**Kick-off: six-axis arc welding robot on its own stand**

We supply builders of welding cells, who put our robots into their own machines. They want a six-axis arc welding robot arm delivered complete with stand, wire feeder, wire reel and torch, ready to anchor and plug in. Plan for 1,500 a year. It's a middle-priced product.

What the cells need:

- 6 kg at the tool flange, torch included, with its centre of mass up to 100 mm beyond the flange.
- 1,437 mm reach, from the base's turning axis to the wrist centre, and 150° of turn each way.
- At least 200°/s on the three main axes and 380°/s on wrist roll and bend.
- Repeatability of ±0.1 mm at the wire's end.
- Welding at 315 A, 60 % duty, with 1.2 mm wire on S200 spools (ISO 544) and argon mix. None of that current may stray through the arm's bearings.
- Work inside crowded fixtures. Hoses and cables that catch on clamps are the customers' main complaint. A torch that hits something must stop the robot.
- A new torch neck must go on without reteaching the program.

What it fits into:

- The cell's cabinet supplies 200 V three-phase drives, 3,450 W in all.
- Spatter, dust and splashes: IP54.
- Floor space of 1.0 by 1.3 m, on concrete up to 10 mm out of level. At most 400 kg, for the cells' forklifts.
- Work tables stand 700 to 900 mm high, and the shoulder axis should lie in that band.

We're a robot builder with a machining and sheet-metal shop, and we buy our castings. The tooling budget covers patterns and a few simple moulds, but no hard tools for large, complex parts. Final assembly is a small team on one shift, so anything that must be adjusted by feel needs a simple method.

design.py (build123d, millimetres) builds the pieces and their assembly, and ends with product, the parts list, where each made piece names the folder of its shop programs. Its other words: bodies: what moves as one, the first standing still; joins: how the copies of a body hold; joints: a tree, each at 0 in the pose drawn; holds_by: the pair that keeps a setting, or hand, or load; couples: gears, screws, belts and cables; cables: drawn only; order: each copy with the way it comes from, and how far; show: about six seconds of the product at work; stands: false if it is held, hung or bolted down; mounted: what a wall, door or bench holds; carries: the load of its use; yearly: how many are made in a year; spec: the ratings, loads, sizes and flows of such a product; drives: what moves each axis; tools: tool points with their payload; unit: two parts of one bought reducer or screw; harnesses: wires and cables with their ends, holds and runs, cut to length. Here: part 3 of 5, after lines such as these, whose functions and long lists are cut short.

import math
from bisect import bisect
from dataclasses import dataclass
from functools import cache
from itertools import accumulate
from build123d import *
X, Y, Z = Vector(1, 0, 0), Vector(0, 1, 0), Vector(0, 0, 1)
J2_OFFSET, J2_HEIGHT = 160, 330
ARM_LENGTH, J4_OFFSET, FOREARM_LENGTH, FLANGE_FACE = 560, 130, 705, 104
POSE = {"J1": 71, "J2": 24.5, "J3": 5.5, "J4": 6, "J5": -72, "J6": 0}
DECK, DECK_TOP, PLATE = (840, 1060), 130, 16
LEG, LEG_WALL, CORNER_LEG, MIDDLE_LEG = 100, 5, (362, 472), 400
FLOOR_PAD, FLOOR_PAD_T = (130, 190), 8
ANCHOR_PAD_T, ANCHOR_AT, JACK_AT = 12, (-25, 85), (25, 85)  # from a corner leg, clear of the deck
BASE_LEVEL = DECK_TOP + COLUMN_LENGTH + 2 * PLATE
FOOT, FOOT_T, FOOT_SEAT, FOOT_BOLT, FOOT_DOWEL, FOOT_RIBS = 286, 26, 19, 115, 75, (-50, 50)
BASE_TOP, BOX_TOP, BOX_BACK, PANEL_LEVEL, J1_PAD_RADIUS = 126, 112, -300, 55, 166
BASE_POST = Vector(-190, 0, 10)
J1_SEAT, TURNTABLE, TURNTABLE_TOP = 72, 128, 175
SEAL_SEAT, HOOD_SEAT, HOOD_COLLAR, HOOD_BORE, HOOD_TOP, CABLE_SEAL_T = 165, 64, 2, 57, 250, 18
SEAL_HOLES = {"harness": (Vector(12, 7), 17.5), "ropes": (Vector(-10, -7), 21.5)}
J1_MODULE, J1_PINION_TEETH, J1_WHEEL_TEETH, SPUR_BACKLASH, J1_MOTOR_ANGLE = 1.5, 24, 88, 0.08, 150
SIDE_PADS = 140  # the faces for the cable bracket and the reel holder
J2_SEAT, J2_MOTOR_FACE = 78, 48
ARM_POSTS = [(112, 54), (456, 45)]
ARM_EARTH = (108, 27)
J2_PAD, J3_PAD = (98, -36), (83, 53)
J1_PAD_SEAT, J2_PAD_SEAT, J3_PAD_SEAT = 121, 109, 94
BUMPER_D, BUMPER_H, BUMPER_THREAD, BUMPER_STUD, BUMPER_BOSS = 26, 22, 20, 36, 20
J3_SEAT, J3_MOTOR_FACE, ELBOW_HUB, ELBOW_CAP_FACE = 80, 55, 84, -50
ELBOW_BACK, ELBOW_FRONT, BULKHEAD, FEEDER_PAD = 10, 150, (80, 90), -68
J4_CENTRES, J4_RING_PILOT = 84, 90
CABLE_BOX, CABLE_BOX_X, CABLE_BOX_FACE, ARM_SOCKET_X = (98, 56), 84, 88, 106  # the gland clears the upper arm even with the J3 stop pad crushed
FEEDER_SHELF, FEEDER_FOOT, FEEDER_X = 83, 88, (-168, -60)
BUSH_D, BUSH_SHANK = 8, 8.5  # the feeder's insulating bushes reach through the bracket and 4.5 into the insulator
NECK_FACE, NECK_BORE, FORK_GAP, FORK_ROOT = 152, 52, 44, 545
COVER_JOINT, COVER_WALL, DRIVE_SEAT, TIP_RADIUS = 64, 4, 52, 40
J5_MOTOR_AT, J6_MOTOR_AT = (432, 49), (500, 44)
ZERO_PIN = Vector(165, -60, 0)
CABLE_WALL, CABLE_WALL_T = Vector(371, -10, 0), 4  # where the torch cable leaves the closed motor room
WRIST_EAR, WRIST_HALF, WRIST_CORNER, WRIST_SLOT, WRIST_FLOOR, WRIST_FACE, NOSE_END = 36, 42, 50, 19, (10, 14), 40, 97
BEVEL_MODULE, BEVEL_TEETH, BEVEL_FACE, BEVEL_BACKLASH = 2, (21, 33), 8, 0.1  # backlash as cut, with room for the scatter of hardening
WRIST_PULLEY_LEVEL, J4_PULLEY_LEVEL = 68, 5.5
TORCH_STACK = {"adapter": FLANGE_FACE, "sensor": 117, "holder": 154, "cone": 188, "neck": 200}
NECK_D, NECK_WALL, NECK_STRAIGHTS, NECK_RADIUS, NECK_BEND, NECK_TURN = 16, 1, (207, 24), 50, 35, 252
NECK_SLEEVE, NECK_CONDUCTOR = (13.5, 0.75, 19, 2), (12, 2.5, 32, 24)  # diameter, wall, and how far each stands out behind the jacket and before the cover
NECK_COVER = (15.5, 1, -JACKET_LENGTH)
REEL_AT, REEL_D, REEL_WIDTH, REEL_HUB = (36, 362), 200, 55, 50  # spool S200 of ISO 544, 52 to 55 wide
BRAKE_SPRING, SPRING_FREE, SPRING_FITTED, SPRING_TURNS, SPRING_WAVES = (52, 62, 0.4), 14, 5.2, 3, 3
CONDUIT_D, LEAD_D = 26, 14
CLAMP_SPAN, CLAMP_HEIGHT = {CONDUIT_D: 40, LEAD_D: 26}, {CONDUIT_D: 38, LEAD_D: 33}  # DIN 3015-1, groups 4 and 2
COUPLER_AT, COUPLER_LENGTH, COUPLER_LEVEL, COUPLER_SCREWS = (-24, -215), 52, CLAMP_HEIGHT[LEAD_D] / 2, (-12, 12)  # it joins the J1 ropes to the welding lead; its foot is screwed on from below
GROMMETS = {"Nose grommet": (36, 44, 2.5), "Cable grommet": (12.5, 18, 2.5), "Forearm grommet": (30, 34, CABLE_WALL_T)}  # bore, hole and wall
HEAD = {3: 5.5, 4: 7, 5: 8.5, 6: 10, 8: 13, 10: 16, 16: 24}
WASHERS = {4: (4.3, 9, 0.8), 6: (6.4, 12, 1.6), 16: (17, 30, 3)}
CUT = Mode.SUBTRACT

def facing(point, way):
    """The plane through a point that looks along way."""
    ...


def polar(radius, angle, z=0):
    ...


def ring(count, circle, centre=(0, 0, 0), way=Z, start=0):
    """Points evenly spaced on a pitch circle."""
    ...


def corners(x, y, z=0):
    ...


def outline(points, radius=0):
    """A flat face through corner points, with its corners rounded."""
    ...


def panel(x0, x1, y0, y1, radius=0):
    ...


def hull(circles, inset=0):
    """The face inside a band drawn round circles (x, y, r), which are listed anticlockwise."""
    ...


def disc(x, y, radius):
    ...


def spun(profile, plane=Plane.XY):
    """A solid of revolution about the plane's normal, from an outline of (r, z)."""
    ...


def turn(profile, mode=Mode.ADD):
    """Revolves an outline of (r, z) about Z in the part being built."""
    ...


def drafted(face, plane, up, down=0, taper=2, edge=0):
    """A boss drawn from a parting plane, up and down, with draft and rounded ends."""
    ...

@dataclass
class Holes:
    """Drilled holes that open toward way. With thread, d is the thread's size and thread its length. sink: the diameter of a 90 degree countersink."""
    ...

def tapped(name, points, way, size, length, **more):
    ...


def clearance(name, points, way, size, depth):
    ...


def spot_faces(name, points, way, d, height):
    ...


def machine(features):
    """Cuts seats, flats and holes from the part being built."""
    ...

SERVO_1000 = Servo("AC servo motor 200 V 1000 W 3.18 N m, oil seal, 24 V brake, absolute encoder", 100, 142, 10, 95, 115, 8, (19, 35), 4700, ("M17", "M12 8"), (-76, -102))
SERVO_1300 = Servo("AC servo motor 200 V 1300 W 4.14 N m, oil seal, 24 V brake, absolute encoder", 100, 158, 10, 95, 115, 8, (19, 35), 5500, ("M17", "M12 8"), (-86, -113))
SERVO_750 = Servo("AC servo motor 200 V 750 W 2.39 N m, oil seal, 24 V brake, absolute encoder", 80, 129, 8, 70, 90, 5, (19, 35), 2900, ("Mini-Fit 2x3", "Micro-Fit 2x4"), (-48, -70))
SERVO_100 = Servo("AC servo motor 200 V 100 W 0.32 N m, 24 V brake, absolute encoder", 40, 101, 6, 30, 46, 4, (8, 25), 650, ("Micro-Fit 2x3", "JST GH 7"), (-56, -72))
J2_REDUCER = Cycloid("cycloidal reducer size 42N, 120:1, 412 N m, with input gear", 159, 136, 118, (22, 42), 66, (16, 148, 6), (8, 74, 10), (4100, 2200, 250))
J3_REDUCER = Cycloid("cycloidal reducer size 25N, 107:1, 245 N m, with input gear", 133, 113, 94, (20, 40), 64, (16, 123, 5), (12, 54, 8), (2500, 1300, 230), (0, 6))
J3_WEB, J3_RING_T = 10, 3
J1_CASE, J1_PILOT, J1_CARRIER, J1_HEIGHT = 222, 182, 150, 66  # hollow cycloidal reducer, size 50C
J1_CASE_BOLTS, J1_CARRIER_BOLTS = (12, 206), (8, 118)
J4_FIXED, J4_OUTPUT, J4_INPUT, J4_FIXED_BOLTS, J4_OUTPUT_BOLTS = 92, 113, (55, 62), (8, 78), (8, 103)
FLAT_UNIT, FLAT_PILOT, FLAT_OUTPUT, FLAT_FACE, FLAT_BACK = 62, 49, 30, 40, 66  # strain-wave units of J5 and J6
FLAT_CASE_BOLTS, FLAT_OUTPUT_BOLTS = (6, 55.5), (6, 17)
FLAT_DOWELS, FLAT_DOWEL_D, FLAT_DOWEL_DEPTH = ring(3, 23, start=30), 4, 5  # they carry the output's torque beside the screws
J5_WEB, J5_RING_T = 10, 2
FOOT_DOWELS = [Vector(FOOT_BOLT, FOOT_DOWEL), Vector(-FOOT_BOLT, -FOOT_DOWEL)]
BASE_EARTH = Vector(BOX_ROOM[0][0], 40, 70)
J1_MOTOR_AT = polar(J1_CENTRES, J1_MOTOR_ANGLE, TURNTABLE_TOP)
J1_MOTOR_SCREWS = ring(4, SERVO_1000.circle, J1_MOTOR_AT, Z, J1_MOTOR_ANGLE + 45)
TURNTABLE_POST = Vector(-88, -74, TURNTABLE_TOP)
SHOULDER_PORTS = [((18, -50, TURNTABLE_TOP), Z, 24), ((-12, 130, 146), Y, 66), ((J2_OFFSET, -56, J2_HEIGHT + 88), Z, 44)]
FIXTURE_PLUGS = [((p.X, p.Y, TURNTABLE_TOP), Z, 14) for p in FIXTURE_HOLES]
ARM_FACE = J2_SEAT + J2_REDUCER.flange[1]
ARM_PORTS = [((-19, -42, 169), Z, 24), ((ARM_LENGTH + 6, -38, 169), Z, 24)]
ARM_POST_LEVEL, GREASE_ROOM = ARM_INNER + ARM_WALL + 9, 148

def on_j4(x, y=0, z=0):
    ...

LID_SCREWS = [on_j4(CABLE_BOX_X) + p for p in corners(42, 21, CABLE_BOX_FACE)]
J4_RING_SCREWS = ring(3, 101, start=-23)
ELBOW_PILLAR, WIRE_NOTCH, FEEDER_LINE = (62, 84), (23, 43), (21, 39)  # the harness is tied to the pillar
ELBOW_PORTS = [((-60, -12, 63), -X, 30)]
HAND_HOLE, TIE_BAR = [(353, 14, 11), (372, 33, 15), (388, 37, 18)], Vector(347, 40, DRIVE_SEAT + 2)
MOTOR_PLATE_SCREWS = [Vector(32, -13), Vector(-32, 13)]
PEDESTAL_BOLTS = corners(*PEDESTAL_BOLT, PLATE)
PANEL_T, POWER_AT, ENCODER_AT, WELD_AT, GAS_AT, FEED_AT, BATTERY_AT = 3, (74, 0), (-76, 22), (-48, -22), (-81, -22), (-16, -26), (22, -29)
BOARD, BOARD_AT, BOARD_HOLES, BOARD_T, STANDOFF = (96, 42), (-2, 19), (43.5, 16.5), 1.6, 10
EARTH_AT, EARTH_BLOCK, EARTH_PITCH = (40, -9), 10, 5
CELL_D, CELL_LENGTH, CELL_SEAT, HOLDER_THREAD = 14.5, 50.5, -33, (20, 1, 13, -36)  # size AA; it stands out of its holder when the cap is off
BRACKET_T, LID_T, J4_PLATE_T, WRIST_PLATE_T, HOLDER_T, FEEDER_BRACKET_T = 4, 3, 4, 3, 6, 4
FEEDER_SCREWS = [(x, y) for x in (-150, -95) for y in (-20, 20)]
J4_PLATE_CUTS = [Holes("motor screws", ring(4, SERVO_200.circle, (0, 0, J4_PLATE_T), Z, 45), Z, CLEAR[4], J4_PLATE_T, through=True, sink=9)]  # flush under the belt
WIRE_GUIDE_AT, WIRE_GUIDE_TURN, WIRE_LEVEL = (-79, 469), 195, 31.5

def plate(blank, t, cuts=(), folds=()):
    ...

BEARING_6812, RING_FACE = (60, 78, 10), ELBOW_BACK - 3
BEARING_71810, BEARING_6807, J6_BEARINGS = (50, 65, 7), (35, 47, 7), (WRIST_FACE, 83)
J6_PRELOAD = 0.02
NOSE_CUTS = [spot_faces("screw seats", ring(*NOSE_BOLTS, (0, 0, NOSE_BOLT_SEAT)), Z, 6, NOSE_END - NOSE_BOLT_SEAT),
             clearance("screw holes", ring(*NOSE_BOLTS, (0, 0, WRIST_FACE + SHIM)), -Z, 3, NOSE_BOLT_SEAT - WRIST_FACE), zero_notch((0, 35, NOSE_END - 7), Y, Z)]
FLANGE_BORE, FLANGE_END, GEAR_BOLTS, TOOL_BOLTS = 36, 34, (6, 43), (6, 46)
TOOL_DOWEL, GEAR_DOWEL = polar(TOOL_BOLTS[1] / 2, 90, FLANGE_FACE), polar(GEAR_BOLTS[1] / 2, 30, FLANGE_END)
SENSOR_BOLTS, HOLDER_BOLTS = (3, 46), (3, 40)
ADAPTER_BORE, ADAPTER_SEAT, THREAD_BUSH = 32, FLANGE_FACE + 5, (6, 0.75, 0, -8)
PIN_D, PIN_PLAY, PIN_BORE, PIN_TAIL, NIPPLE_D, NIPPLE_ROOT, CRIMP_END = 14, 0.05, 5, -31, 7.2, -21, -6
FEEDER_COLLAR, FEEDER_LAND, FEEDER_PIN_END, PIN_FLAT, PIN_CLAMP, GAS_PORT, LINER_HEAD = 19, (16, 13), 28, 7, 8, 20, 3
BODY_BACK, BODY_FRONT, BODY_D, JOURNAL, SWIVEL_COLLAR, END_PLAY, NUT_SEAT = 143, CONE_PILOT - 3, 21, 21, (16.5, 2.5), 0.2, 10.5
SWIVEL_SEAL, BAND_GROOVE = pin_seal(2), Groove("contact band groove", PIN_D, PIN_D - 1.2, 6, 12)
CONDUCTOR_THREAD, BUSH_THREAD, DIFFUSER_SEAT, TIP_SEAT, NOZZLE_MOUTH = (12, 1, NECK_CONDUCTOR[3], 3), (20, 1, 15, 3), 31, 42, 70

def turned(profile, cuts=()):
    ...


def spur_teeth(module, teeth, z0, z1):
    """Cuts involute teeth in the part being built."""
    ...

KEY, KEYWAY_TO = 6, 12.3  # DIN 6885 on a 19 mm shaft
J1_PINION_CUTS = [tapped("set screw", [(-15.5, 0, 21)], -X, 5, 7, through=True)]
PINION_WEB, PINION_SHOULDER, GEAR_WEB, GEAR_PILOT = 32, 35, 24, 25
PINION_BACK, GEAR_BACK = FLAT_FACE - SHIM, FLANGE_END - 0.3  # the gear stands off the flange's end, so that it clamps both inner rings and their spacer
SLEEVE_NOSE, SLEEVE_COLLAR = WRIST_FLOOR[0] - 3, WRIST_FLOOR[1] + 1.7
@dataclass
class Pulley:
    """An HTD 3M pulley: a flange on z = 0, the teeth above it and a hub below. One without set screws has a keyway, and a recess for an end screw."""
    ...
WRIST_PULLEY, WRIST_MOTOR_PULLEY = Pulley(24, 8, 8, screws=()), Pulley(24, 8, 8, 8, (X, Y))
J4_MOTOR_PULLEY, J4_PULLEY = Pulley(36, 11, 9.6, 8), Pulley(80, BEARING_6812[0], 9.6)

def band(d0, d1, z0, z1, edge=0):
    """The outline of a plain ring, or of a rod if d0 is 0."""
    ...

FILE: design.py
def servo_encoder(motor):
    r = 0.42 * motor.square
    return turned([(0, -motor.length), (r, -motor.length, 0.05 * motor.square), (r, motor.brake_end), (3.05, motor.brake_end), (3.05, motor.brake_end - 9), (0, motor.brake_end - 9)])


def rotor_holes(motor):
    return [tapped("", [(0, 0, motor.shaft[1])], Z, 6, 15)] if motor.square > 60 else []


def servo_rotor(motor):
    d, long = motor.shaft
    with BuildPart() as rotor:
        for part in (band(0, d, 0, long, 0.5), band(0, d + 1, motor.brake_end + 1, 3), band(0, 6, motor.brake_end - 8, 0),
                     band(0, motor.square / 2, motor.stator_end + 8, -12), band(0, 0.7 * motor.square, motor.stator_end - 7, motor.stator_end - 4)):
            turn(part)  # shaft, journals, encoder stub, magnets, brake disc
        if motor.square > 60:
            extrude(Plane.XY.offset(10) * panel(0, KEYWAY_TO - 0.3, -KEY / 2, KEY / 2), long - 13)
        else:
            extrude(Plane.XY.offset(4) * panel(d / 2 - 0.5, d, -d, d), long, mode=CUT)
        machine(rotor_holes(motor))
    return rotor.part


def cycloid_case(unit):
    (low, high), pilot, bore, end = unit.flange, unit.pilot / 2 - 0.02, unit.carrier / 2 + 0.05, unit.flange[1] + 15
    groove = [(pilot, high + 4), (pilot - 1.6, high + 4), (pilot - 1.6, high + 6.7), (pilot, high + 6.7)]
    return turned([(bore, 6), (pilot, 6, 0.5), (pilot, low), (unit.outside / 2, low, 0.5), (unit.outside / 2, high, 0.5), (pilot, high), *groove, (pilot, end, 1),
                   (bore - 6, end), (bore - 6, unit.length), (8.05, unit.length), (8.05, 30.1), (bore + 4, 30.1), (bore + 4, 13.9), (bore, 13.9)],
                  [clearance("", ring(*unit.case_bolts[:2], (0, 0, low)), -Z, unit.case_bolts[2], high - low)])


def carrier_holes(unit):
    size = unit.carrier_bolts[2]
    return [tapped("", unit.carrier_points(), -Z, size, 18), *(Holes("", [p], -Z, size, 11) for p in unit.carrier_points(dowels=True))]


def face_groove(d):
    """The groove in a face on z = 0 for an O-ring of bore d and 2 mm cord."""
    return [(d / 2 - 0.35, 0), (d / 2 - 0.35, 1.6), (d / 2 + 2.35, 1.6), (d / 2 + 2.35, 0)]


def cycloid_carrier(unit):
    r = unit.carrier / 2 - 0.02
    return turned([(17, 0), *face_groove(unit.carrier - 14), (r, 0, 0.5), (r, 14), (r + 4, 14), (r + 4, 30), (8.05, 30), (8.05, 20), (17, 20)], carrier_holes(unit))


def cycloid_input(shaft_end):
    with BuildPart() as gear:
        turn([(9.5, shaft_end - 28, 0.5), (15, shaft_end - 28, 0.5), (15, 17, 2), (8, 17), (8, shaft_end + 50, 0.5), (3.3, shaft_end + 50), (3.3, shaft_end), (9.5, shaft_end)])
        extrude(Plane.XY.offset(shaft_end) * panel(0, KEYWAY_TO, -KEY / 2, KEY / 2), -28, mode=CUT)
    return gear.part


J1_FLANGE = (36, TURNTABLE - J1_SEAT)
J1_CARRIER_HOLES = [tapped("", ring(*J1_CARRIER_BOLTS), -Z, 10, 20)]


def j1_case():
    (low, high), pilot, bore = J1_FLANGE, J1_PILOT / 2 - 0.02, J1_CARRIER / 2 + 0.05
    groove = [(pilot, high + 3), (pilot - 1.6, high + 3), (pilot - 1.6, high + 5.7), (pilot, high + 5.7)]
    return turned([(bore, 8), (pilot, 8, 1), (pilot, low), (J1_CASE / 2, low, 1), (J1_CASE / 2, high, 1), (pilot, high), *groove, (pilot, J1_HEIGHT - 1, 1),
                   (bore, J1_HEIGHT - 1), (bore, 57.1), (bore + 6, 57.1), (bore + 6, 15.9), (bore, 15.9)],
                  [clearance("", ring(*J1_CASE_BOLTS, (0, 0, low), Z, 15), -Z, 8, high - low)])


def j1_carrier():
    r = J1_CARRIER / 2 - 0.02
    return turned([(29, 0, 0.5), *face_groove(136), (r, 0, 0.5), (r, 16), (r + 6, 16), (r + 6, 57), (r, 57), (r, J1_HEIGHT - 1), (35.05, J1_HEIGHT - 1),
                   (35.05, 56.1), (38.05, 56.1), (38.05, 47.9), (29, 47.9)], J1_CARRIER_HOLES)


def j1_centre_gear():
    tip, low = J1_MODULE * (J1_WHEEL_TEETH / 2 + 1), J1_HEIGHT + 2
    with BuildPart() as gear:
        turn([(29, 48), (38, 48), (38, 56), (35, 56), (35, low), (tip, low), (tip, low + 12), (29, low + 12)])
        spur_teeth(J1_MODULE, J1_WHEEL_TEETH, low, low + 12)
    return gear.part


J4_FLANGE = (132, NECK_FACE + 2)
J4_FIXED_HOLES = [tapped("", ring(*J4_FIXED_BOLTS, (0, 0, BULKHEAD[1]), Z, 22.5), -Z, 4, 12)]


def j4_circular_spline():
    r = J4_FIXED / 2 - 0.02
    return turned([(31.05, BULKHEAD[1]), (r, BULKHEAD[1], 0.5), (r, 131), (41, 131), (41, 137), (45, 137), (45, 147), (31.05, 147),
                   (31.05, 126.1), (39.05, 126.1), (39.05, 111.9), (31.05, 111.9)], J4_FIXED_HOLES)


def j4_flexspline():
    (low, high), r = J4_FLANGE, J4_OUTPUT / 2 - 0.02
    return turned([(41.05, low), (r, low, 0.5), (r, high, 0.5), (29.5, high), (29.5, 147.1), (45.05, 147.1), (45.05, 136.9), (41.05, 136.9)],
                  [spot_faces("", ring(*J4_OUTPUT_BOLTS, (0, 0, low + 5), Z, 22.5), -Z, 9, 5), clearance("", ring(*J4_OUTPUT_BOLTS, (0, 0, low), Z, 22.5), -Z, 5, high - low)])


def j4_wave_generator():
    bore, r, seat = (d / 2 for d in (*J4_INPUT, BEARING_6812[0]))
    shoulder = ELBOW_BACK + BEARING_6812[2]
    with BuildPart() as shaft:
        turn([(bore, -7), (seat, -7, 0.5), (seat, 6), (seat - 0.01, 6), (seat - 0.01, shoulder), (r, shoulder), (r, 112), (39, 112), (39, 126), (r, 126), (r, 146), (bore, 146)])
        extrude(Plane.XY.offset(-7) * panel(seat - 0.5, r + 1, -10, 10), 13, mode=CUT)
    return shaft.part


FLAT_SCREW_SEAT = DRIVE_SEAT + 9
FLAT_OUTPUT_HOLES = [tapped("", ring(*FLAT_OUTPUT_BOLTS, (0, 0, FLAT_FACE)), -Z, 4, 9.5), Holes("", [p + Z * FLAT_FACE for p in FLAT_DOWELS], -Z, FLAT_DOWEL_D, FLAT_DOWEL_DEPTH)]


def flat_circular_spline():
    r = FLAT_PILOT / 2 - 0.02
    return turned([(19.05, FORK_GAP), (r, FORK_GAP, 0.5), (r, DRIVE_SEAT), (FLAT_UNIT / 2, DRIVE_SEAT, 0.3), (FLAT_UNIT / 2, FLAT_SCREW_SEAT), (24, FLAT_SCREW_SEAT), (24, FLAT_BACK),
                   (5.05, FLAT_BACK), (5.05, 62.1), (21.05, 62.1), (21.05, 46.9), (19.05, 46.9)],
                  [clearance("", ring(*FLAT_CASE_BOLTS, (0, 0, FLAT_SCREW_SEAT)), Z, 3, 9)])


def flat_flexspline():
    r = FLAT_OUTPUT / 2 - 0.02
    return turned([(0, FLAT_FACE), (r, FLAT_FACE, 0.5), (r, 43), (19, 43), (19, 47), (21, 47), (21, 62), (20.05, 62), (20.05, 54.9), (0, 54.9)], FLAT_OUTPUT_HOLES)


FLAT_SHAFT_END = WRIST_PULLEY_LEVEL + 5.7
FLAT_INPUT_HOLES = [tapped("", [(0, 0, FLAT_SHAFT_END)], Z, 3, 8)]


def flat_wave_generator():
    with BuildPart() as shaft:
        turn([(0, 55), (20, 55), (20, 62), (5, 62), (5, WRIST_PULLEY_LEVEL), (4, WRIST_PULLEY_LEVEL), (4, FLAT_SHAFT_END, 0.3), (0, FLAT_SHAFT_END)])
        extrude(Plane.XY.offset(WRIST_PULLEY_LEVEL) * panel(3, 4.8, -Pulley.key / 2, Pulley.key / 2), 5.2)
        machine(FLAT_INPUT_HOLES)
    return shaft.part


def belt(small, large, centres, width):
    """A toothed belt, drawn as its back alone"""
    circles = [(0, 0, large.radius), (centres, 0, small.radius)]
    with BuildPart() as loop:
        extrude(hull(circles, -1.2), width, dir=Z)
        extrude(hull(circles), width, dir=Z, mode=CUT)
    return loop.part


def bearing_ring(sizes, inner):
    bore, outside, width = sizes
    race = (bore + outside) / 4 - 1 + 0.04 * (not inner)
    edge, play = (bore if inner else outside) / 2, 0.04 * (not inner)
    return turned([(edge, 0, 0.4), (race, 0), (race, 2 - play), (race + 1.5, 2 - play), (race + 1.5, width - 2 + play), (race, width - 2 + play), (race, width), (edge, width, 0.4)])


def lip_seal(bore, outside, width):
    """Drawn as fitted: the oversize of its case and the preload of its lip are left out"""
    r, o = bore / 2, outside / 2
    return turned([(r + 1, 0), (o, 0, 0.4), (o, width, 0.4), (o - 1.5, width), (o - 1.5, 1.5), (r + 2, 1.5), (r + 2, width - 1), (r, width - 1), (r, width - 2.5)])


def o_ring(bore, cord):
    with BuildPart() as seal:
        Torus((bore + cord) / 2, cord / 2)
    return seal.part

def hexagon(across, level, height, mode=Mode.ADD):
    extrude(Plane.XY.offset(level) * outline([tuple(polar(across / math.sqrt(3), 60 * k))[:2] for k in range(6)]), height, mode=mode)


def screw(standard, size, length):
    with BuildPart() as fastener:
        turn([(0, -length), (size / 2, -length, 0.1 * size), (size / 2, 0), (0, 0)])
        if standard == "ISO4762":
            turn([(0, 0), (HEAD[size] / 2, 0), (HEAD[size] / 2, size, 0.1 * size), (0, size)])
            hexagon(0.8 * size, size, -0.55 * size, CUT)
        elif standard == "ISO7380":
            turn([(0, 0), (0.95 * size, 0), (0.95 * size, 0.1 * size), (0.75 * size, 0.36 * size), (0.42 * size, 0.55 * size), (0, 0.55 * size)])
            hexagon(0.62 * size, 0.55 * size, -0.35 * size, CUT)
        elif standard == "ISO10642":
            turn([(0, -0.62 * size), (size / 2, -0.62 * size), (1.12 * size, 0), (0, 0)])
            hexagon(0.62 * size, 0, -0.4 * size, CUT)
        elif standard == "ISO4017":
            hexagon(HEAD[size], 0, 0.625 * size)
        else:
            hexagon(size / 2, 0, -0.45 * size, CUT)
    return fastener.part


def washer(bore, outside, thickness):
    return turned(band(bore, outside, 0, thickness))


def hexagon_nut(size, across, height, collar=0):
    with BuildPart() as nut:
        hexagon(across, 0, height)
        turn(band(0, across - 0.6, 0, height + collar))
        turn(band(0, size, 0, height + collar), CUT)
    return nut.part


def insulating_bush():
    return turned([(3.1, -2 - BUSH_SHANK), (BUSH_D / 2, -2 - BUSH_SHANK, 0.3), (BUSH_D / 2, -2), (7, -2), (7, 0), (3.1, 0)])


def grommet(name):
    (r, groove), wall = (d / 2 for d in GROMMETS[name][:2]), GROMMETS[name][2]
    return turned([(r, -wall - 1.5), (groove + 0.9, -wall - 1.5, 0.8), (groove + 0.9, -wall), (groove, -wall), (groove, 0), (groove + 1.5, 0), (groove + 1.5, 1.5, 1), (r, 1.5, 0.5)])


def glide_bush():
    """Its bore is rounded at both mouths."""
    bore, hole, wall = GROMMETS["Forearm grommet"]
    r, groove = bore / 2, hole / 2
    with BuildPart() as bush:
        turn([(r, -wall - 3), (groove - 0.2, -wall - 3), (groove + 0.6, -wall), (groove, -wall), (groove, 0), (groove + 1.5, 0), (groove + 1.5, 3, 0.5), (r, 3)])
        fillet([edge for edge in bush.edges().filter_by(GeomType.CIRCLE) if edge.radius < r + 0.1], 1.6)
    return bush.part


def cable_seal():
    """Two lips bear in the hood, and two screws swell its rubber round both bundles. Its halves are drawn as one"""
    r, lip = HOOD_BORE / 2 + 0.2, 1.8
    lips = [p for z in (-14, -7) for p in ((r, z - 2), (r + lip, z + 1), (r + lip, z + 3), (r, z + 4))]
    with BuildPart() as seal:
        turn([(0, -CABLE_SEAL_T), (r, -CABLE_SEAL_T, 1), *lips, (r, 0), (31.5, 0), (31.5, 3, 1), (0, 3)])
        add([spun(band(0, HEAD[5], 3, 8, 0.5), Plane(p)) for p in ring(2, 42, start=122)])
        machine([Holes("", [p + Z * 3], Z, d, CABLE_SEAL_T + 3, through=True) for p, d in SEAL_HOLES.values()])
    return seal.part


def grease_plug():
    with BuildPart() as plug:
        turn([(0, -8), (5, -8, 0.5), (5, 0), (7, 0), (7, 3, 0.5), (0, 3)])
        hexagon(5, 3, -5, CUT)
    return plug.part


POSTS = {"Short tie post": (6, 45), "Cover post": (4, 55)}


def post_holes(size, length):
    return [tapped("", [(0, 0, length)], Z, size, 10)]


def spacer_post(size, length):
    with BuildPart() as post:
        hexagon(HEAD[size], 0, length)
        turn(band(0, size, -size - 2, 0))
        machine(post_holes(size, length))
    return post.part


def bumper():
    with BuildPart() as pad:
        turn([(0, -BUMPER_STUD), (BUMPER_THREAD / 2, -BUMPER_STUD, 1), (BUMPER_THREAD / 2, 0), (BUMPER_D / 2, 0), (BUMPER_D / 2, BUMPER_H, 2), (0, BUMPER_H)])
        hexagon(10, BUMPER_H, -8, CUT)
    return pad.part


def cable_clamp(d):
    """A block clamp of DIN 3015 on z = 0, for a cable along X."""
    span, height = CLAMP_SPAN[d], CLAMP_HEIGHT[d]
    with BuildPart() as clamp:
        extrude(panel(-15, 15, -span / 2 - 7, span / 2 + 7, 4), height)
        extrude(Plane.YZ * disc(0, height / 2, d / 2), 15, both=True, mode=CUT)
        machine([clearance("", [(0, k * span / 2, height) for k in (-1, 1)], Z, 6, height)])
    return clamp.part


LEVER_PIN, LEVER_LEVELS = 24, (-7, 4)  # along the connector from its middle, and from its joint face


def lever_pins(level):
    return [spun(band(0, 4, -25, 25), facing((0, k * LEVER_PIN, level), X)) for k in (-1, 1)]


def locking_lever():
    with BuildPart() as lever:
        extrude(Plane.XY.offset(-11) * (panel(-23.5, 23.5, 20, 39) - panel(-22, 22, 19, 37.5)), 19)
        with BuildSketch(Plane.YZ):
            with Locations([(LEVER_PIN, level) for level in LEVER_LEVELS]):
                Circle(2)
                Rectangle(24, 3.4)
        extrude(amount=25, both=True, mode=CUT)
    return lever.part


def power_socket():
    with BuildPart() as socket:
        extrude(panel(-21.5, 21.5, -46.5, 46.5, 4), 4)
        extrude(panel(-21.5, 21.5, -36.5, 36.5, 4), 28)
        extrude(panel(-17, 17, -32, 32, 3), -12)
        add(lever_pins(28 + LEVER_LEVELS[0]))
        machine([clearance("", corners(16, 41, 4), Z, 3, 4)])
    return socket.part


def power_plug():
    with BuildPart() as hood:
        add(drafted(panel(-21.5, 21.5, -36.5, 36.5, 8), Plane.XY, 48, edge=5))
        add(spun(band(0, 30, 0, 24, 2), facing((0, -30, 24), -Y)))
        add(lever_pins(LEVER_LEVELS[1]))
    return hood.part


def encoder_socket():
    with BuildPart() as socket:
        extrude(panel(-16, 16, -16, 16, 3), 3)
        turn(band(0, 22.6, -12, 20, 0.5))
        machine([clearance("", corners(12, 12, 3), Z, 3, 3)])
    return socket.part


def bulkhead(thread, collar, inside, outside, bore=0):
    """A panel fitting: its collar on z = 0, its thread through the panel."""
    r = thread / 2
    return turned([(bore / 2, -inside), (r, -inside, 0.5), (r, 0), (collar / 2, 0), (collar / 2, 5, 1), (r, 5), (r, outside, 1), (bore / 2, outside)])


def conduit_gland():
    return turned([(10, -8, 1), (12, -8, 0.5), (12, 0), (15, 0), (15, 30, 1), (CONDUIT_D / 2, 30, 0.5), (CONDUIT_D / 2, 6), (10, 6, 1)])


def panel_nut(thread):
    with BuildPart() as nut:
        hexagon(thread + 5, 0, -4)
        turn(band(0, thread, -4, 0), CUT)
    return nut.part


def earth_block():
    """Its push-in terminals open toward -Z, in a row beside the stud."""
    with BuildPart() as block:
        extrude(panel(-57, 7, -4.5, 4.5, 1), -EARTH_BLOCK)
        machine([clearance("", [(0, 0, 0)], Z, 5, EARTH_BLOCK)])
    return block.part


CELL_POLE = CELL_SEAT + CELL_LENGTH
CAP_FLOOR = CELL_POLE + 3


def battery():
    return turned(band(0, CELL_D, CELL_SEAT, CELL_POLE, 0.5))


def battery_holder():
    """A tube through the panel, with its collar on z = 0: the cell is changed from outside."""
    (size, _, mouth, back), bore = HOLDER_THREAD, CELL_D / 2 + 0.2
    return turned([(0, back), (size / 2, back, 1), (size / 2, 0), (13, 0), (13, 3, 0.5), (size / 2, 3), (size / 2, mouth, 0.5), (bore, mouth), (bore, CELL_SEAT), (0, CELL_SEAT)])


BATTERY_CAP_HOLES = [tapped("", [(0, 0, 3)], -Z, HOLDER_THREAD[0], 12, through=True, fine=HOLDER_THREAD[1])]


def battery_cap():
    return turned([(0, CAP_FLOOR), (9.5, CAP_FLOOR), (9.5, 3), (12.5, 3), (12.5, CAP_FLOOR + 2.5, 1), (0, CAP_FLOOR + 2.5)], BATTERY_CAP_HOLES)


def cell_contact():
    """A dished spring in the cap, which the cell presses back by its thickness. Its slots are left out"""
    t = 0.3
    return turned([(0, CELL_POLE - t), (3, CELL_POLE - t), (8, CAP_FLOOR - t), (9.55, CAP_FLOOR - t), (9.55, CAP_FLOOR), (7.9, CAP_FLOOR), (2.9, CELL_POLE), (0, CELL_POLE)])


COUPLER_HOLES = [tapped("", [(x, 0, 0) for x in COUPLER_SCREWS], -Z, 5, 6)]


def lead_coupler():
    with BuildPart() as coupler:
        extrude(panel(-20, 20, -8, 8, 3), COUPLER_LEVEL)
        add(spun(band(0, 26, -COUPLER_LENGTH / 2, COUPLER_LENGTH / 2, 2), facing((0, 0, COUPLER_LEVEL), X)))
        machine(COUPLER_HOLES)
    return coupler.part


def rating_plate():
    return plate(panel(-25, 25, -20, 20, 2), 0.5)


def spool():
    r, bore = REEL_D / 2, REEL_HUB / 2 + 0.25
    return turned([(bore, 0, 0.5), (r, 0), (r, 4), (52, 4), (52, REEL_WIDTH - 4), (r, REEL_WIDTH - 4), (r, REEL_WIDTH), (bore, REEL_WIDTH)])


def wave_spring():
    """Crest to crest, at its fitted length and 0.2 into each seat. Its turns are drawn as closed rings"""
    (bore, outside, strip), sunk = BRAKE_SPRING, 0.2
    rise = (SPRING_FITTED + 2 * sunk - strip / 2) / SPRING_TURNS
    wave = (rise - strip / 2) / 2
    with BuildPart() as spring:
        for k in range(SPRING_TURNS):
            level = lambda angle: k * rise - sunk + wave * (1 + (-1) ** k * math.sin(math.radians(SPRING_WAVES * angle)))
            rims = [Edge.make_spline([polar(d / 2, angle, level(angle)) for angle in range(0, 360, 10)], periodic=True, parameters=list(range(37))) for d in (bore, outside)]
            add(Solid.extrude(Face.make_surface_from_curves(*rims), Z * strip), clean=False)
    return spring.part


GUIDE_HOLES = [tapped("", [(0, 0, 0)], -Z, 8, 14)]


def wire_guide():
    with BuildPart() as guide:
        extrude(panel(-10, 10, -10, 10, 2), 45)
        add(spun(band(0, 16, -14, 40, 1), facing((0, 0, WIRE_LEVEL), X)))
        add(spun([(0, -14), (6, -14), (3, -8), (1.5, 0), (1.5, 40), (0, 40)], facing((0, 0, WIRE_LEVEL), X)), mode=CUT)
        machine(GUIDE_HOLES)
    return guide.part


SENSOR_SEAT = TORCH_STACK["sensor"] + 8
SENSOR_HOLES = [tapped("", ring(*HOLDER_BOLTS, (0, 0, TORCH_STACK["holder"]), Z, 90), Z, 4, 10)]
THREAD_BUSH_HOLES = [tapped("", [(0, 0, 0)], Z, 4, -THREAD_BUSH[3], through=True)]


def thread_bush():
    return turned(band(0, THREAD_BUSH[0], THREAD_BUSH[3], 0, 0.3), THREAD_BUSH_HOLES)


def shock_sensor():
    seats = ring(*SENSOR_BOLTS, (0, 0, SENSOR_SEAT), Z, 30)
    return turned(band(28, 62, TORCH_STACK["sensor"], TORCH_STACK["holder"], 0.6), [spot_faces("", seats, Z, 7.6, 30), clearance("", seats, Z, 4, 8), *SENSOR_HOLES])


FEEDER_NOSE, FEEDER_INLET, BOOT_AT, BOOT_MOUTH, FEEDER_PLUG = -46, -182, Vector(42, 204, 0), 32, on_j4(-70, *FEEDER_LINE)
FEEDER_KNOB, FEEDER_CLAMP, FEEDER_GAS = Vector(FEEDER_X[0] + 6, 163, 0), on_j4(FEEDER_NOSE - PIN_CLAMP, 0, PIN_FLAT + 12), on_j4(FEEDER_NOSE - GAS_PORT)
PIN_SOCKET = [(0, 0), (FEEDER_LAND[0] / 2, 0), (FEEDER_LAND[0] / 2, FEEDER_LAND[1]), (PIN_D / 2, FEEDER_LAND[1] + 1.5), (PIN_D / 2, FEEDER_PIN_END + LINER_HEAD + 0.1), (0, FEEDER_PIN_END + LINER_HEAD + 0.1)]
FEEDER_HOLES = [tapped("", [(x, FEEDER_FOOT, z) for x, z in FEEDER_SCREWS], -Y, 6, 10), tapped("", [FEEDER_KNOB], Y, 6, 20),
                tapped("", [FEEDER_CLAMP - Z], Z, 6, 11, through=True)]
FEED_ROLLS = [on_j4(x, y) for x in (-138, -100) for y in (-15.6, 15.6)]


def feeder_frame():
    back, front = FEEDER_X
    with BuildPart() as frame:
        extrude(panel(back, front - 16, FEEDER_FOOT, FEEDER_KNOB.Y, 2), 28, both=True)
        extrude(Plane.XY.offset(-6) * panel(back + 12, front - 23, FEEDER_FOOT + 10, 170, 4), 21, mode=CUT)
        extrude(Plane.XY.offset(15) * panel(back + 12, front - 23, FEEDER_FOOT + 17, 170, 4), 20, mode=CUT)
        add(spun([(0, -80), (19, -80), (19, front), (18, front), (18, FEEDER_NOSE), (0, FEEDER_NOSE)], facing(on_j4(0), X)))
        add(spun(band(0, 20, FEEDER_INLET, back + 2, 1), facing(on_j4(0), X)))
        add(spun(band(0, 2, FEEDER_INLET, FEEDER_NOSE), facing(on_j4(0), X)), mode=CUT)
        add(spun(band(0, 8, 10, 20), facing(FEEDER_GAS, Y)))
        add(spun(PIN_SOCKET, facing(on_j4(FEEDER_NOSE), -X)), mode=CUT)
        add(spun(band(0, 3, 0, 20), facing(FEEDER_GAS, Y)), mode=CUT)  # the gas way from the valve to the pin's groove
        machine(FEEDER_HOLES)
    return frame.part


def feed_rolls():
    with BuildPart() as rolls:
        extrude(Plane.XY.offset(-6) * panel(FEED_ROLLS[0].X - 8, FEED_ROLLS[3].X + 8, FEED_ROLLS[0].Y - 8, FEED_ROLLS[3].Y + 8, 6), 1.5)
        add([spun([(0, -5), (15, -5), (15, 6, 0.5), (5, 6), (5, 10, 1), (0, 10)], Plane(p)) for p in FEED_ROLLS])
    return rolls.part


def contact_band():
    """A strip rolled into an open ring. It is drawn 0.15 into the bore that it presses on, and without the slits between its louvres"""
    floor, crest, strip = BAND_GROOVE.d / 2, PIN_D / 2, 0.15
    low, middle, high = (BAND_GROOVE.start + BAND_GROOVE.width * share for share in (0, 0.5, 1))
    inside = [(floor, low), (floor, low + 1.5), (crest, middle - 1), (crest, middle + 1), (floor, high - 1.5), (floor, high)]
    with BuildPart() as contact:
        turn(inside + [(r + strip, z) for r, z in inside[::-1]])
        extrude(panel(0, PIN_D, -0.5, 0.5), JOURNAL, mode=CUT)
    return contact.part


def liner_nipple():
    """The brass end that is crimped on the liner's gas-tight coat, with its head on z = 0, and as much of the liner as lies in the feeder's pin."""
    shank, tail = PIN_BORE / 2 - 0.05, PIN_TAIL + 0.5 - FEEDER_PIN_END
    return turned([(2, -6), (shank, -6, 0.2), (shank, 0), (6, 0), (6, LINER_HEAD, 0.3), (1.4, LINER_HEAD), (0.8, 2), (0.8, tail), (2, tail)])


def swivel_boot():
    return turned([(7.75, CRIMP_END), (7.75, NIPPLE_ROOT), (9.25, NIPPLE_ROOT - 2), (9.25, -25), (11, -25), (11, CRIMP_END - 3), (9.5, CRIMP_END)])


def contact_tip():
    return turned([(0.65, -7), (3, -7, 0.5), (3, 0), (4, 0), (4, 18), (2.2, 26), (0.65, 26)])


BUSH_HOLES = [tapped("", [(0, 0, BUSH_THREAD[2])], Z, 12, 11, through=True, fine=1)]


def nozzle_bush():
    """Two threaded brass sleeves with glass-mica between them and behind them."""
    r, sleeve = NECK_COVER[0] / 2 + 0.15, NECK_SLEEVE[0] / 2 + 0.15
    return turned([(5.5, 4), (sleeve, 4), (sleeve, 0), (r, 0), (r, -6), (12, -6, 2), (12, 1), (10, 1), (10, BUSH_THREAD[2], 0.6), (5.5, BUSH_THREAD[2])], BUSH_HOLES)


def gas_diffuser():
    return turned(band(10.1, 18.8, 0, 7, 0.3), [Holes("", ring(8, 14.4, (0, 0, 7)), Z, 2, 7, through=True)])


def feeder_motor():
    return turned([(0, 0), (31, 0), (31, 22, 2), (26, 22), (26, 70, 4), (0, 70)])


def feeder_knob():
    return turned([(0, -14), (3, -14), (3, 0), (5, 0), (5, 6), (7, 6, 1), (7, 28, 2), (0, 28)])


def terminal_boot():
    """The feeder's insulated junction for welding current, gas and control."""
    with BuildPart() as boot:
        extrude(outline([(-76, 162), (-76, 150), (-52, 150), (-50, 191.5), (40, 191.5), (40, 196.5), (-56, 196.5), (-66, 180), (-66, 162)], 2), 10, both=True)
        extrude(Plane.XY.offset(5) * panel(-76, FEEDER_PLUG.X, 150, 162, 1), 35)
        extrude(Plane.XY.offset(FEEDER_PLUG.Z) * panel(-82, FEEDER_PLUG.X, FEEDER_PLUG.Y - 10, 162, 1), 10, both=True)
        add(spun([(0, -12), (12.5, -12, 4), (12.5, 18), (11, 24), (11, BOOT_MOUTH, 2), (0, BOOT_MOUTH)], Plane(BOOT_AT)))
        add(spun(band(0, 15, -8, 26, 2), Plane((-30, 200, 0))))  # cap of the gas valve
    return boot.part


BASE = Pos(0, 0, BASE_LEVEL) * Rot(0, 0, -90)
SHOULDER = BASE * Rot(0, 0, POSE["J1"])
J2_AXIS = SHOULDER * Pos(J2_OFFSET, 0, J2_HEIGHT) * Rot(90, 0, 0)
ARM = J2_AXIS * Rot(0, 0, 90 - POSE["J2"])
ELBOW = ARM * Pos(ARM_LENGTH, 0, 0) * Rot(0, 0, POSE["J3"] - 90)
FOREARM = ELBOW * Pos(0, J4_OFFSET, 0) * Rot(POSE["J4"], 0, 0)
WRIST = FOREARM * Pos(FOREARM_LENGTH, 0, 0) * Rot(0, 0, POSE["J5"])
FLOOR = Location()


def at(frame, point=(0, 0, 0), way=Z, across=None):
    """A place in a frame, with its Z along way."""
    return frame * Location(Plane(Vector(point), x_dir=across, z_dir=way) if across else facing(point, way))


def point(frame, *p):
    return [round(v, 3) for v in (frame * Pos(Vector(*p))).position]


def heading(frame, *way):
    return [round(v, 6) for v in ((frame * Pos(Vector(*way))).position - frame.position).normalized()]


PANEL = at(BASE, (BOX_BACK, 0, PANEL_LEVEL), -X, -Y)
BOARD_PLACE = at(PANEL, (*BOARD_AT, PANEL_T - STANDOFF), -Z, -X)
J1_MOTOR = SHOULDER * Pos(J1_MOTOR_AT) * Rot(0, 0, J1_MOTOR_ANGLE - 90) * Rot(180, 0, 0)
J2_MOTOR = J2_AXIS * Pos(0, 0, J2_MOTOR_FACE) * Rot(0, 0, 180)
J3_MOTOR = ELBOW * Pos(0, 0, J3_MOTOR_FACE) * Rot(0, 0, 45)
J4_MOTOR = at(ELBOW, on_j4(ELBOW_BACK, 0, -J4_CENTRES), -X, Z)
J5_MOTOR = at(FOREARM, (*J5_MOTOR_AT, DRIVE_SEAT), Z, -X)
J6_MOTOR = at(FOREARM, (*J6_MOTOR_AT, -DRIVE_SEAT), -Z, -X)
J6_AXIS = at(WRIST, way=X)
TOOL = J6_AXIS * Rot(0, 0, POSE["J6"])
NECK = TOOL * Pos(0, 0, TORCH_STACK["neck"]) * Rot(0, 0, NECK_TURN)
REEL = at(SHOULDER, (REEL_AT[0], SIDE_PADS + HOLDER_T, REEL_AT[1]), Y)
WIRE_GUIDE = at(SHOULDER, (WIRE_GUIDE_AT[0], SIDE_PADS + HOLDER_T, WIRE_GUIDE_AT[1]), Y) * Rot(0, 0, WIRE_GUIDE_TURN)
ARM_SOCKET = at(ELBOW, on_j4(ARM_SOCKET_X, 0, CABLE_BOX_FACE + LID_T))

# ================================================================ copies, bodies, joins and the order of assembly
places, bodies, joins, benches = {}, {}, [], [[]]


def copies(piece, link, *where):
    """Names new copies of a piece on a link."""
    names = [f"{piece}-{len(places.get(piece, [])) + k + 1}" for k in range(len(where))]
    places.setdefault(piece, []).extend(where)
    bodies.setdefault(link, []).extend(names)
    return names


def put(names, frame=None, way=Z, travel=60, **more):
    benches[-1].append({"put": names, **({"from": heading(frame, way), "travel": travel} if frame and benches[-1] else {}), **more})
    return names


def bench():
    """Starts a group that is built aside."""
    benches.append([])


def mount(name, frame, way=Z, travel=120, **more):
    """Ends the group and fits it."""
    steps = benches.pop()
    benches[-1].append({"group": name, "steps": steps})
    put(["@" + name], frame, way, travel, **more)


def join(names, other, how):
    joins.extend([name, other, how] for name in names)


# Screws, set screws, posts and stop pins go in with medium thread locker; covers, lid and connector plate lie in liquid gasket
SCREW_KINDS = {"Cap screw": "ISO4762", "Button screw": "ISO7380", "Countersunk screw": "ISO10642", "Set screw": "ISO4026", "Hexagon bolt": "ISO4017"}


def drive_in(piece, link, frame, points, way=Z, lift=0, reach=2):
    """Screws whose heads bear lift above the points."""
    where = [at(frame, Vector(p) + way * lift, way) for p in points]
    return put(copies(piece, link, *where), frame, way, int(piece.rpartition("x")[2]) + reach)


def servo(size, link, rotor, place, turned_by=0):
    fixed = [name for part in ("stator", "brake", "encoder") for name in copies(f"Motor {size} W {part}", link, place)]
    return put(fixed + copies(f"Motor {size} W rotor", rotor, place * Rot(0, 0, -turned_by)))


def motor_seal(motor, link, place):
    put(copies(f"O-ring {motor.pilot}x1", link, place * Pos(0, 0, 0.4)), place)


def plug_ports(ports, link, frame):
    for where, way, _ in ports:
        put(copies("Grease plug", link, at(frame, where, way)), frame, way, 12)


# Platform and pedestal
put(copies("Deck", "base", Pos(0, 0, DECK_TOP - PLATE)))
legs = put(copies("Corner leg", "base", *(Pos(p) for p in corners(*CORNER_LEG, ANCHOR_PAD_T))), FLOOR, -Z)
join(legs, "Deck-1", "weld")  # MAG fillet welds
for leg, p in zip(legs, corners(*CORNER_LEG)):
    place = Pos(p) * Rot(0, 0, 180 * (p.Y < 0))
    join(put(copies("Anchor pad", "base", place), FLOOR, -Z), leg, "weld")
    drive_in("Set screw M12x25", "base", place, [(*JACK_AT, 25)])  # levels the platform, whose six pads are then grouted
for side in (-1, 1):
    leg = put(copies("Middle leg", "base", Pos(0, side * MIDDLE_LEG, FLOOR_PAD_T)), FLOOR, -Z)
    join(leg, "Deck-1", "weld")
    join(put(copies("Floor pad", "base", Pos(0, side * MIDDLE_LEG, 0)), FLOOR, -Z), leg[0], "weld")
bench()
put(copies("Pedestal foot", "base", Pos(0, 0, DECK_TOP)))
put(copies("Column", "base", Pos(0, 0, DECK_TOP + PLATE)), FLOOR)
put(copies("Pedestal head", "base", BASE * Pos(0, 0, -PLATE)), FLOOR)
join(["Pedestal foot-1", "Pedestal head-1"], "Column-1", "weld")
mount("pedestal", FLOOR)
put(copies("Washer M16", "base", *(Pos(p + Z * DECK_TOP) for p in PEDESTAL_BOLTS)), FLOOR, Z, 10)
drive_in("Hexagon bolt M16x35", "base", FLOOR, PEDESTAL_BOLTS, Z, DECK_TOP + WASHERS[16][2])
join(put(copies("Foot dowel", "base", *(BASE * Pos(p - Z * 14) for p in FOOT_DOWELS)), FLOOR), "Pedestal head-1", "press")

# J1: the reducer goes into the upturned shoulder, and the base over it
bench()
put(copies("Shoulder", "shoulder", SHOULDER))
join(put(copies("Cable hood", "shoulder", SHOULDER), FLOOR, -Z, 130), "Shoulder-1", "press")
join(put(copies("Sleeve seal", "shoulder", at(SHOULDER, (0, 0, SEAL_SEAT), -Z)), FLOOR, -Z), "Shoulder-1", "press")
bench()
put(copies("J1 reducer case", "shoulder", SHOULDER * Pos(0, 0, J1_SEAT)) + copies("J1 reducer carrier", "base", BASE * Pos(0, 0, J1_SEAT))
    + copies("J1 centre gear", "J1 centre gear", SHOULDER * Pos(0, 0, J1_SEAT) * Rot(0, 0, J1_MOTOR_ANGLE + 180 / J1_WHEEL_TEETH)))
put(copies("O-ring 179x2", "shoulder", SHOULDER * Pos(0, 0, TURNTABLE + 4.35)), FLOOR, Z, 30)
put(copies("O-ring 136x2", "base", BASE * Pos(0, 0, J1_SEAT + 0.8)), FLOOR, -Z, 10)
mount("J1 reducer", FLOOR, -Z)
drive_in("Cap screw M8x30", "shoulder", SHOULDER, ring(*J1_CASE_BOLTS, (0, 0, J1_SEAT + J1_FLANGE[0]), Z, 15), -Z)
bench()
put(copies("Cable sleeve", "base", BASE * Pos(0, 0, J1_SEAT - 3)))
put(copies("O-ring 64x1.5", "base", BASE * Pos(0, 0, J1_SEAT - 0.6)), FLOOR, Z, 120)
mount("cable sleeve", FLOOR, -Z)
put(copies("Base", "base", BASE), FLOOR, -Z, 100)
drive_in("Cap screw M10x30", "base", BASE, ring(*J1_CARRIER_BOLTS, (0, 0, 59)), -Z)
mount("turret", FLOOR)
for seat in corners(FOOT_BOLT, FOOT_BOLT, FOOT_SEAT):
    put(copies("Cap screw M16x35", "base", BASE * Pos(seat)), path=[[0, 0, 43], [200 * v for v in heading(BASE, 0, seat.Y, 0)]])
put(copies("Short tie post", "base", BASE * Pos(BASE_POST)), path=[[0, 0, 10], [150 * v for v in heading(BASE, -X)]])
put(copies("Stop pad", "base", BASE * Pos(-J1_PAD_RADIUS, 0, J1_PAD_SEAT)), FLOOR, Z, 40)
BASE_EARTH_SCREW, = drive_in("Cap screw M5x8", "base", BASE, [BASE_EARTH], -X)
bench()
servo(1000, "shoulder", "J1 motor", J1_MOTOR)
motor_seal(SERVO_1000, "shoulder", J1_MOTOR)
J1_PINION_PLACE = J1_MOTOR * Pos(0, 0, SERVO_1000.shaft[1] + 0.5) * Rot(180, 0, 0)
put(copies("J1 pinion", "J1 motor", J1_PINION_PLACE), J1_MOTOR)
drive_in("Set screw M5x6", "J1 motor", J1_PINION_PLACE, J1_PINION_CUTS[0].points, -X)
mount("J1 motor", FLOOR)
drive_in("Cap screw M8x20", "shoulder", SHOULDER, J1_MOTOR_SCREWS, Z, SERVO_1000.flange)
plug_ports(SHOULDER_PORTS + FIXTURE_PLUGS, "shoulder", SHOULDER)

# Upper arm, with the cases of both reducers
bench()
put(copies("Upper arm", "upper arm", ARM))
for axis, x, unit, link, frame, size in (("J2", 0, J2_REDUCER, "shoulder", J2_AXIS, "M6x35"), ("J3", ARM_LENGTH, J3_REDUCER, "elbow", ELBOW, "M5x35")):
    level = ARM_FACE - unit.flange[1]
    bench()
    put(copies(f"{axis} reducer case", "upper arm", ARM * Pos(x, 0, level)) + copies(f"{axis} reducer carrier", link, frame * Pos(0, 0, level)))
    put(copies(f"O-ring {unit.pilot - 3}x2", "upper arm", ARM * Pos(x, 0, ARM_FACE + 5.35)), ARM, Z, 30)
    put(copies(f"O-ring {unit.carrier - 14}x2", link, frame * Pos(0, 0, level + 0.8)), ARM, -Z, 10)
    mount(f"{axis} reducer", ARM, -Z)
    drive_in(f"Cap screw {size}", "upper arm", ARM, ring(*unit.case_bolts[:2], (x, 0, level + unit.flange[0])), -Z)
put(copies("Stop pad", "upper arm", at(ARM, (*J2_PAD, J2_PAD_SEAT), -Z)), ARM, -Z, 40)
ARM_EARTH_SCREW, = drive_in("Cap screw M5x8", "upper arm", ARM, [(*ARM_EARTH, ARM_POST_LEVEL)], reach=70)
put(copies("Short tie post", "upper arm", *(ARM * Pos(*p, ARM_POST_LEVEL) for p in ARM_POSTS)), ARM, Z, 80)
plug_ports(ARM_PORTS, "upper arm", ARM)
mount("upper arm", ARM)
put(copies("Short tie post", "shoulder", SHOULDER * Pos(TURNTABLE_POST)), FLOOR, Z, 20)


def main_drive(axis, size, motor, place, unit, link, frame, seat, face, screws):
    """Bolts a reducer's carrier down, and puts in the motor with its input gear."""
    drive_in(screws[0], link, frame, unit.carrier_points(seat), -Z, screws[2])
    bench()
    servo(size, link, f"{axis} motor", place)
    motor_seal(motor, link, place)
    put(copies(f"{axis} input gear", f"{axis} motor", place * Pos(0, 0, seat - face)), place)
    drive_in("Cap screw M6x60", f"{axis} motor", place, [(0, 0, motor.shaft[1] + 50)])
    mount(f"{axis} motor", frame, -Z, 220)
    drive_in(screws[1], link, place, ring(4, motor.circle, start=45), -Z, motor.flange)


main_drive("J2", 1300, SERVO_1300, J2_MOTOR, J2_REDUCER, "shoulder", J2_AXIS, J2_SEAT, J2_MOTOR_FACE, ("Cap screw M10x30", "Cap screw M8x20", 16))

# Elbow
join(put(copies("Carrier dowel", "elbow", *(ELBOW * Pos(p) for p in J3_REDUCER.carrier_points(J3_SEAT - J3_WEB + 0.5, dowels=True))), ELBOW, -Z, 20), "J3 reducer carrier-1", "press")
put(copies("Elbow", "elbow", ELBOW), ELBOW, -Z)
put(copies("J3 screw ring", "elbow", ELBOW * Pos(0, 0, J3_SEAT - J3_WEB - J3_RING_T)), ELBOW, -Z, 130)
main_drive("J3", 750, SERVO_750, J3_MOTOR, J3_REDUCER, "elbow", ELBOW, J3_SEAT, J3_MOTOR_FACE, ("Cap screw M8x25", "Cap screw M5x16", J3_WEB + J3_RING_T))
put(copies("Stop pad", "elbow", ELBOW * Pos(*J3_PAD, J3_PAD_SEAT)), ELBOW, Z, 40)
plug_ports(ELBOW_PORTS, "elbow", ELBOW)
bench()
put(copies("Cable box lid", "elbow", at(ELBOW, on_j4(CABLE_BOX_X, 0, CABLE_BOX_FACE))))
put(copies("Conduit gland", "elbow", ARM_SOCKET), ELBOW)
put(copies("Panel nut M24", "elbow", ARM_SOCKET * Pos(0, 0, -LID_T) * Rot(0, 0, 30)), ELBOW, -Z)
mount("cable box lid", ELBOW)  # the main harness is drawn through its gland before the screws go in
drive_in("Button screw M4x10", "elbow", ELBOW, LID_SCREWS, Z, LID_T)

# Forearm, with the wrist, both wrist drives and the J4 reducer
bench()
put(copies("Forearm", "forearm", FOREARM))
join(put(copies("Tie bar", "forearm", FOREARM * Pos(TIE_BAR.X, TIE_BAR.Y, -50)), FOREARM, Z, 120), "Forearm-1", "glue")  # smooth, for the wrist harness
join(put(copies("Forearm grommet", "forearm", at(FOREARM, CABLE_WALL, X)), FOREARM, X, 10), "Forearm-1", "snap")
put(copies("Wrist housing", "wrist", WRIST), WRIST, X, 120)


def wrist_drive(axis, side, motor_at, motor):
    """Fastens a wrist reducer, and fits its motor, pulleys and belt. The motor's plate is pulled back and screwed down last."""
    way, unit = Z * side, at(FOREARM, (FOREARM_LENGTH, 0, 0), Z * side)
    drive_in("Cap screw M3x16", "forearm", unit, ring(*FLAT_CASE_BOLTS, (0, 0, FLAT_SCREW_SEAT)))
    bench()
    servo(100, "forearm", f"{axis} motor", motor)
    put(copies("Wrist motor plate", "forearm", FOREARM * Pos(*motor_at, side * DRIVE_SEAT - WRIST_PLATE_T * (side < 0))), motor)
    drive_in("Button screw M4x8", "forearm", motor, ring(4, SERVO_100.circle, start=45), Z, WRIST_PLATE_T)
    wheel = motor * Pos(0, 0, WRIST_PULLEY_LEVEL - 1 - DRIVE_SEAT)
    put(copies("Wrist motor pulley", f"{axis} motor", wheel), motor)
    for out, shaft in zip(WRIST_MOTOR_PULLEY.screws, (3.5, 4)):  # on the flat, and on the round
        drive_in("Set screw M4x5", f"{axis} motor", wheel, [out * (shaft + 5) + Z * WRIST_MOTOR_PULLEY.screw_level], out)
    mount(f"{axis} motor", motor)
    put(copies(f"{axis} belt", "forearm", at(FOREARM, (FOREARM_LENGTH, 0, side * (WRIST_PULLEY_LEVEL + 1.2)), way, Vector(motor_at) - X * FOREARM_LENGTH)), unit)
    top = WRIST_PULLEY_LEVEL + WRIST_PULLEY.width + WRIST_PULLEY.flange
    put(copies("Wrist pulley", f"{axis} input", unit * Pos(0, 0, top) * Rot(180, 0, 0)), unit)
    put(copies("Pulley washer", f"{axis} input", unit * Pos(0, 0, top - WRIST_PULLEY.recess)), unit, Z, 10)
    drive_in("Button screw M3x8", f"{axis} input", unit, [(0, 0, top - WRIST_PULLEY.recess)], Z, 1)
    drive_in("Cap screw M4x12", "forearm", FOREARM, [Vector(*motor_at, side * DRIVE_SEAT) + p for p in MOTOR_PLATE_SCREWS], way, WRIST_PLATE_T)


def wrist_reducer(axis, side, output, output_place):
    unit = at(FOREARM, (FOREARM_LENGTH, 0, 0), Z * side)
    put(copies(f"{axis} circular spline", "forearm", unit) + copies(f"{axis} flexspline", output, output_place) + copies(f"{axis} wave generator", f"{axis} input", unit))
    dowels = copies("Flange dowel", output, *(output_place * Pos(p + Z * (FLAT_FACE - FLAT_DOWEL_DEPTH)) for p in FLAT_DOWELS))
    join(put(dowels, unit, -Z, 12), f"{axis} flexspline-1", "press")


bench()
wrist_reducer("J5", 1, "wrist", WRIST)
mount("J5 reducer", WRIST, Z, 60)
put(copies("J5 screw ring", "wrist", WRIST * Pos(0, 0, FLAT_FACE - J5_WEB - J5_RING_T)), WRIST, -Z, 110)
drive_in("Cap screw M4x20", "wrist", WRIST, ring(*FLAT_OUTPUT_BOLTS, (0, 0, FLAT_FACE)), -Z, J5_WEB + J5_RING_T, reach=110)
join(put(copies("Wrist end cap", "wrist", at(WRIST, (0, 0, -WRIST_SLOT), -Z)), WRIST, -Z), "Wrist housing-1", "press")
bench()

J6_PINION_PLACE = at(WRIST, way=-Z) * Rot(0, 0, 90 / BEVEL_TEETH[0])
wrist_reducer("J6", -1, "J6 pinion", J6_PINION_PLACE)
bench()
put(copies("Bevel pinion", "J6 pinion", J6_PINION_PLACE))
outer, inner = put(copies("Pinion bearing outer ring", "wrist", J6_PINION_PLACE * Pos(0, 0, PINION_SHOULDER)) + copies("Pinion bearing inner ring", "J6 pinion", J6_PINION_PLACE * Pos(0, 0, PINION_SHOULDER)), WRIST, -Z)
joins += [[outer, "Wrist housing-1", "glue"], [inner, "Bevel pinion-1", "press"]]  # the outer ring slides in, with retaining compound
put(copies("Pinion shim", "J6 pinion", J6_PINION_PLACE * Pos(0, 0, PINION_BACK)), WRIST, -Z, 10)
mount("pinion", WRIST, Z)
drive_in("Cap screw M4x16", "J6 pinion", J6_PINION_PLACE, ring(*FLAT_OUTPUT_BOLTS, (0, 0, PINION_WEB)), -Z)
mount("J6 reducer", WRIST, -Z)
wrist_drive("J5", 1, J5_MOTOR_AT, J5_MOTOR)
wrist_drive("J6", -1, J6_MOTOR_AT, J6_MOTOR)
bench()
put(copies("Wrist nose", "wrist", J6_AXIS))
for level, way, drawn_in in zip(J6_BEARINGS, (-Z, Z), (0, J6_PRELOAD)):
    outer, _ = put(copies("Flange bearing outer ring", "wrist", J6_AXIS * Pos(0, 0, level)) + copies("Flange bearing inner ring", "flange", TOOL * Pos(0, 0, level - drawn_in)), J6_AXIS, way, 30)
    join([outer], "Wrist nose-1", "press")
    if level == J6_BEARINGS[0]:
        put(copies("Bearing spacer", "flange", TOOL), J6_AXIS)
join(put(copies("Flange seal", "wrist", at(J6_AXIS, (0, 0, NOSE_END), -Z)), J6_AXIS), "Wrist nose-1", "press")
put(copies("Tool flange", "flange", TOOL), J6_AXIS, Z, 80)
join(["Flange bearing inner ring-1", "Flange bearing inner ring-2"], "Tool flange-1", "press")
join(put(copies("Small dowel", "flange", TOOL * Pos(GEAR_DOWEL - Z * 6)), J6_AXIS, -Z), "Tool flange-1", "press")
put(copies("Bevel gear", "flange", TOOL), J6_AXIS, -Z)
drive_in("Cap screw M3x16", "flange", TOOL, ring(*GEAR_BOLTS, (0, 0, GEAR_WEB)), -Z)
join(put(copies("Gear sleeve", "flange", TOOL), J6_AXIS, -Z), "Bevel gear-1", "press")
put(copies("O-ring 39x2", "flange", TOOL * Pos(0, 0, (WRIST_FLOOR[1] + SLEEVE_COLLAR) / 2)), J6_AXIS, -Z, 20)
put(copies("Nose shim", "wrist", J6_AXIS * Pos(0, 0, WRIST_FACE)), J6_AXIS, -Z)
mount("flange unit", J6_AXIS)
drive_in("Cap screw M3x16", "wrist", J6_AXIS, NOSE_CUTS[0].points)
J4_OUT, J4_IN = at(FOREARM, way=X), at(ELBOW, on_j4(0), X)
GUIDE_TUBE_PLACE = at(FOREARM, (NECK_FACE + 14, 0, 0), -X)
join(put(copies("Guide tube", "forearm", GUIDE_TUBE_PLACE), FOREARM, -X), "Forearm-1", "press")
put(copies("J4 circular spline", "elbow", J4_IN) + copies("J4 flexspline", "forearm", J4_OUT) + copies("J4 wave generator", "J4 input", J4_IN), FOREARM, -X, 200)
drive_in("Cap screw M5x25", "forearm", J4_OUT, ring(*J4_OUTPUT_BOLTS, (0, 0, J4_FLANGE[0] + 5), Z, 22.5), -Z)
join(put(copies("Zero pin", "forearm", at(FOREARM, ZERO_PIN + Y * 10, -Y)), FOREARM, -Y), "Forearm-1", "press")
mount("forearm", ELBOW, X, 220)
drive_in("Cap screw M4x20", "elbow", J4_IN, ring(*J4_FIXED_BOLTS, (0, 0, BULKHEAD[0]), Z, 22.5), -Z, reach=100)

# J4 motor, the bearing that takes the belt's pull, and the belt
bench()
J4_ROTOR_TURN = 180  # its flat faces away from the J4 pulley
servo(200, "elbow", "J4 motor", J4_MOTOR, J4_ROTOR_TURN)
put(copies("J4 motor plate", "elbow", J4_MOTOR), J4_MOTOR)
drive_in("Countersunk screw M4x10", "elbow", J4_MOTOR, J4_PLATE_CUTS[0].points)
mount("J4 motor", J4_MOTOR)
bench()
put(copies("J4 bearing ring", "elbow", J4_IN))
outer, inner = put(copies("Input bearing outer ring", "elbow", J4_IN * Pos(0, 0, ELBOW_BACK)) + copies("Input bearing inner ring", "J4 input", J4_IN * Pos(0, 0, ELBOW_BACK)), J4_IN, Z, 20)
joins += [[outer, "J4 bearing ring-1", "press"], [inner, "J4 wave generator-1", "glue"]]  # the inner ring slides on, with retaining compound
mount("J4 bearing", ELBOW, -X, 60)
drive_in("Button screw M4x10", "elbow", J4_IN, [p + Z * RING_FACE for p in J4_RING_SCREWS], -Z)
J4_WHEELS = at(ELBOW, on_j4(J4_PULLEY_LEVEL), -X), J4_MOTOR * Pos(0, 0, ELBOW_BACK - J4_PULLEY_LEVEL + 12.6) * Rot(180, 0, J4_ROTOR_TURN)
put(copies("J4 pulley", "J4 input", J4_WHEELS[0]), J4_MOTOR)
drive_in("Set screw M4x5", "J4 input", J4_WHEELS[0], [(J4_PULLEY.bore / 2 + 4.5, 0, J4_PULLEY.screw_level)], X)
put(copies("J4 belt", "elbow", at(ELBOW, on_j4(J4_PULLEY_LEVEL - 1.8), -X, -Z)), J4_MOTOR)
put(copies("J4 motor pulley", "J4 motor", J4_WHEELS[1]), J4_MOTOR)
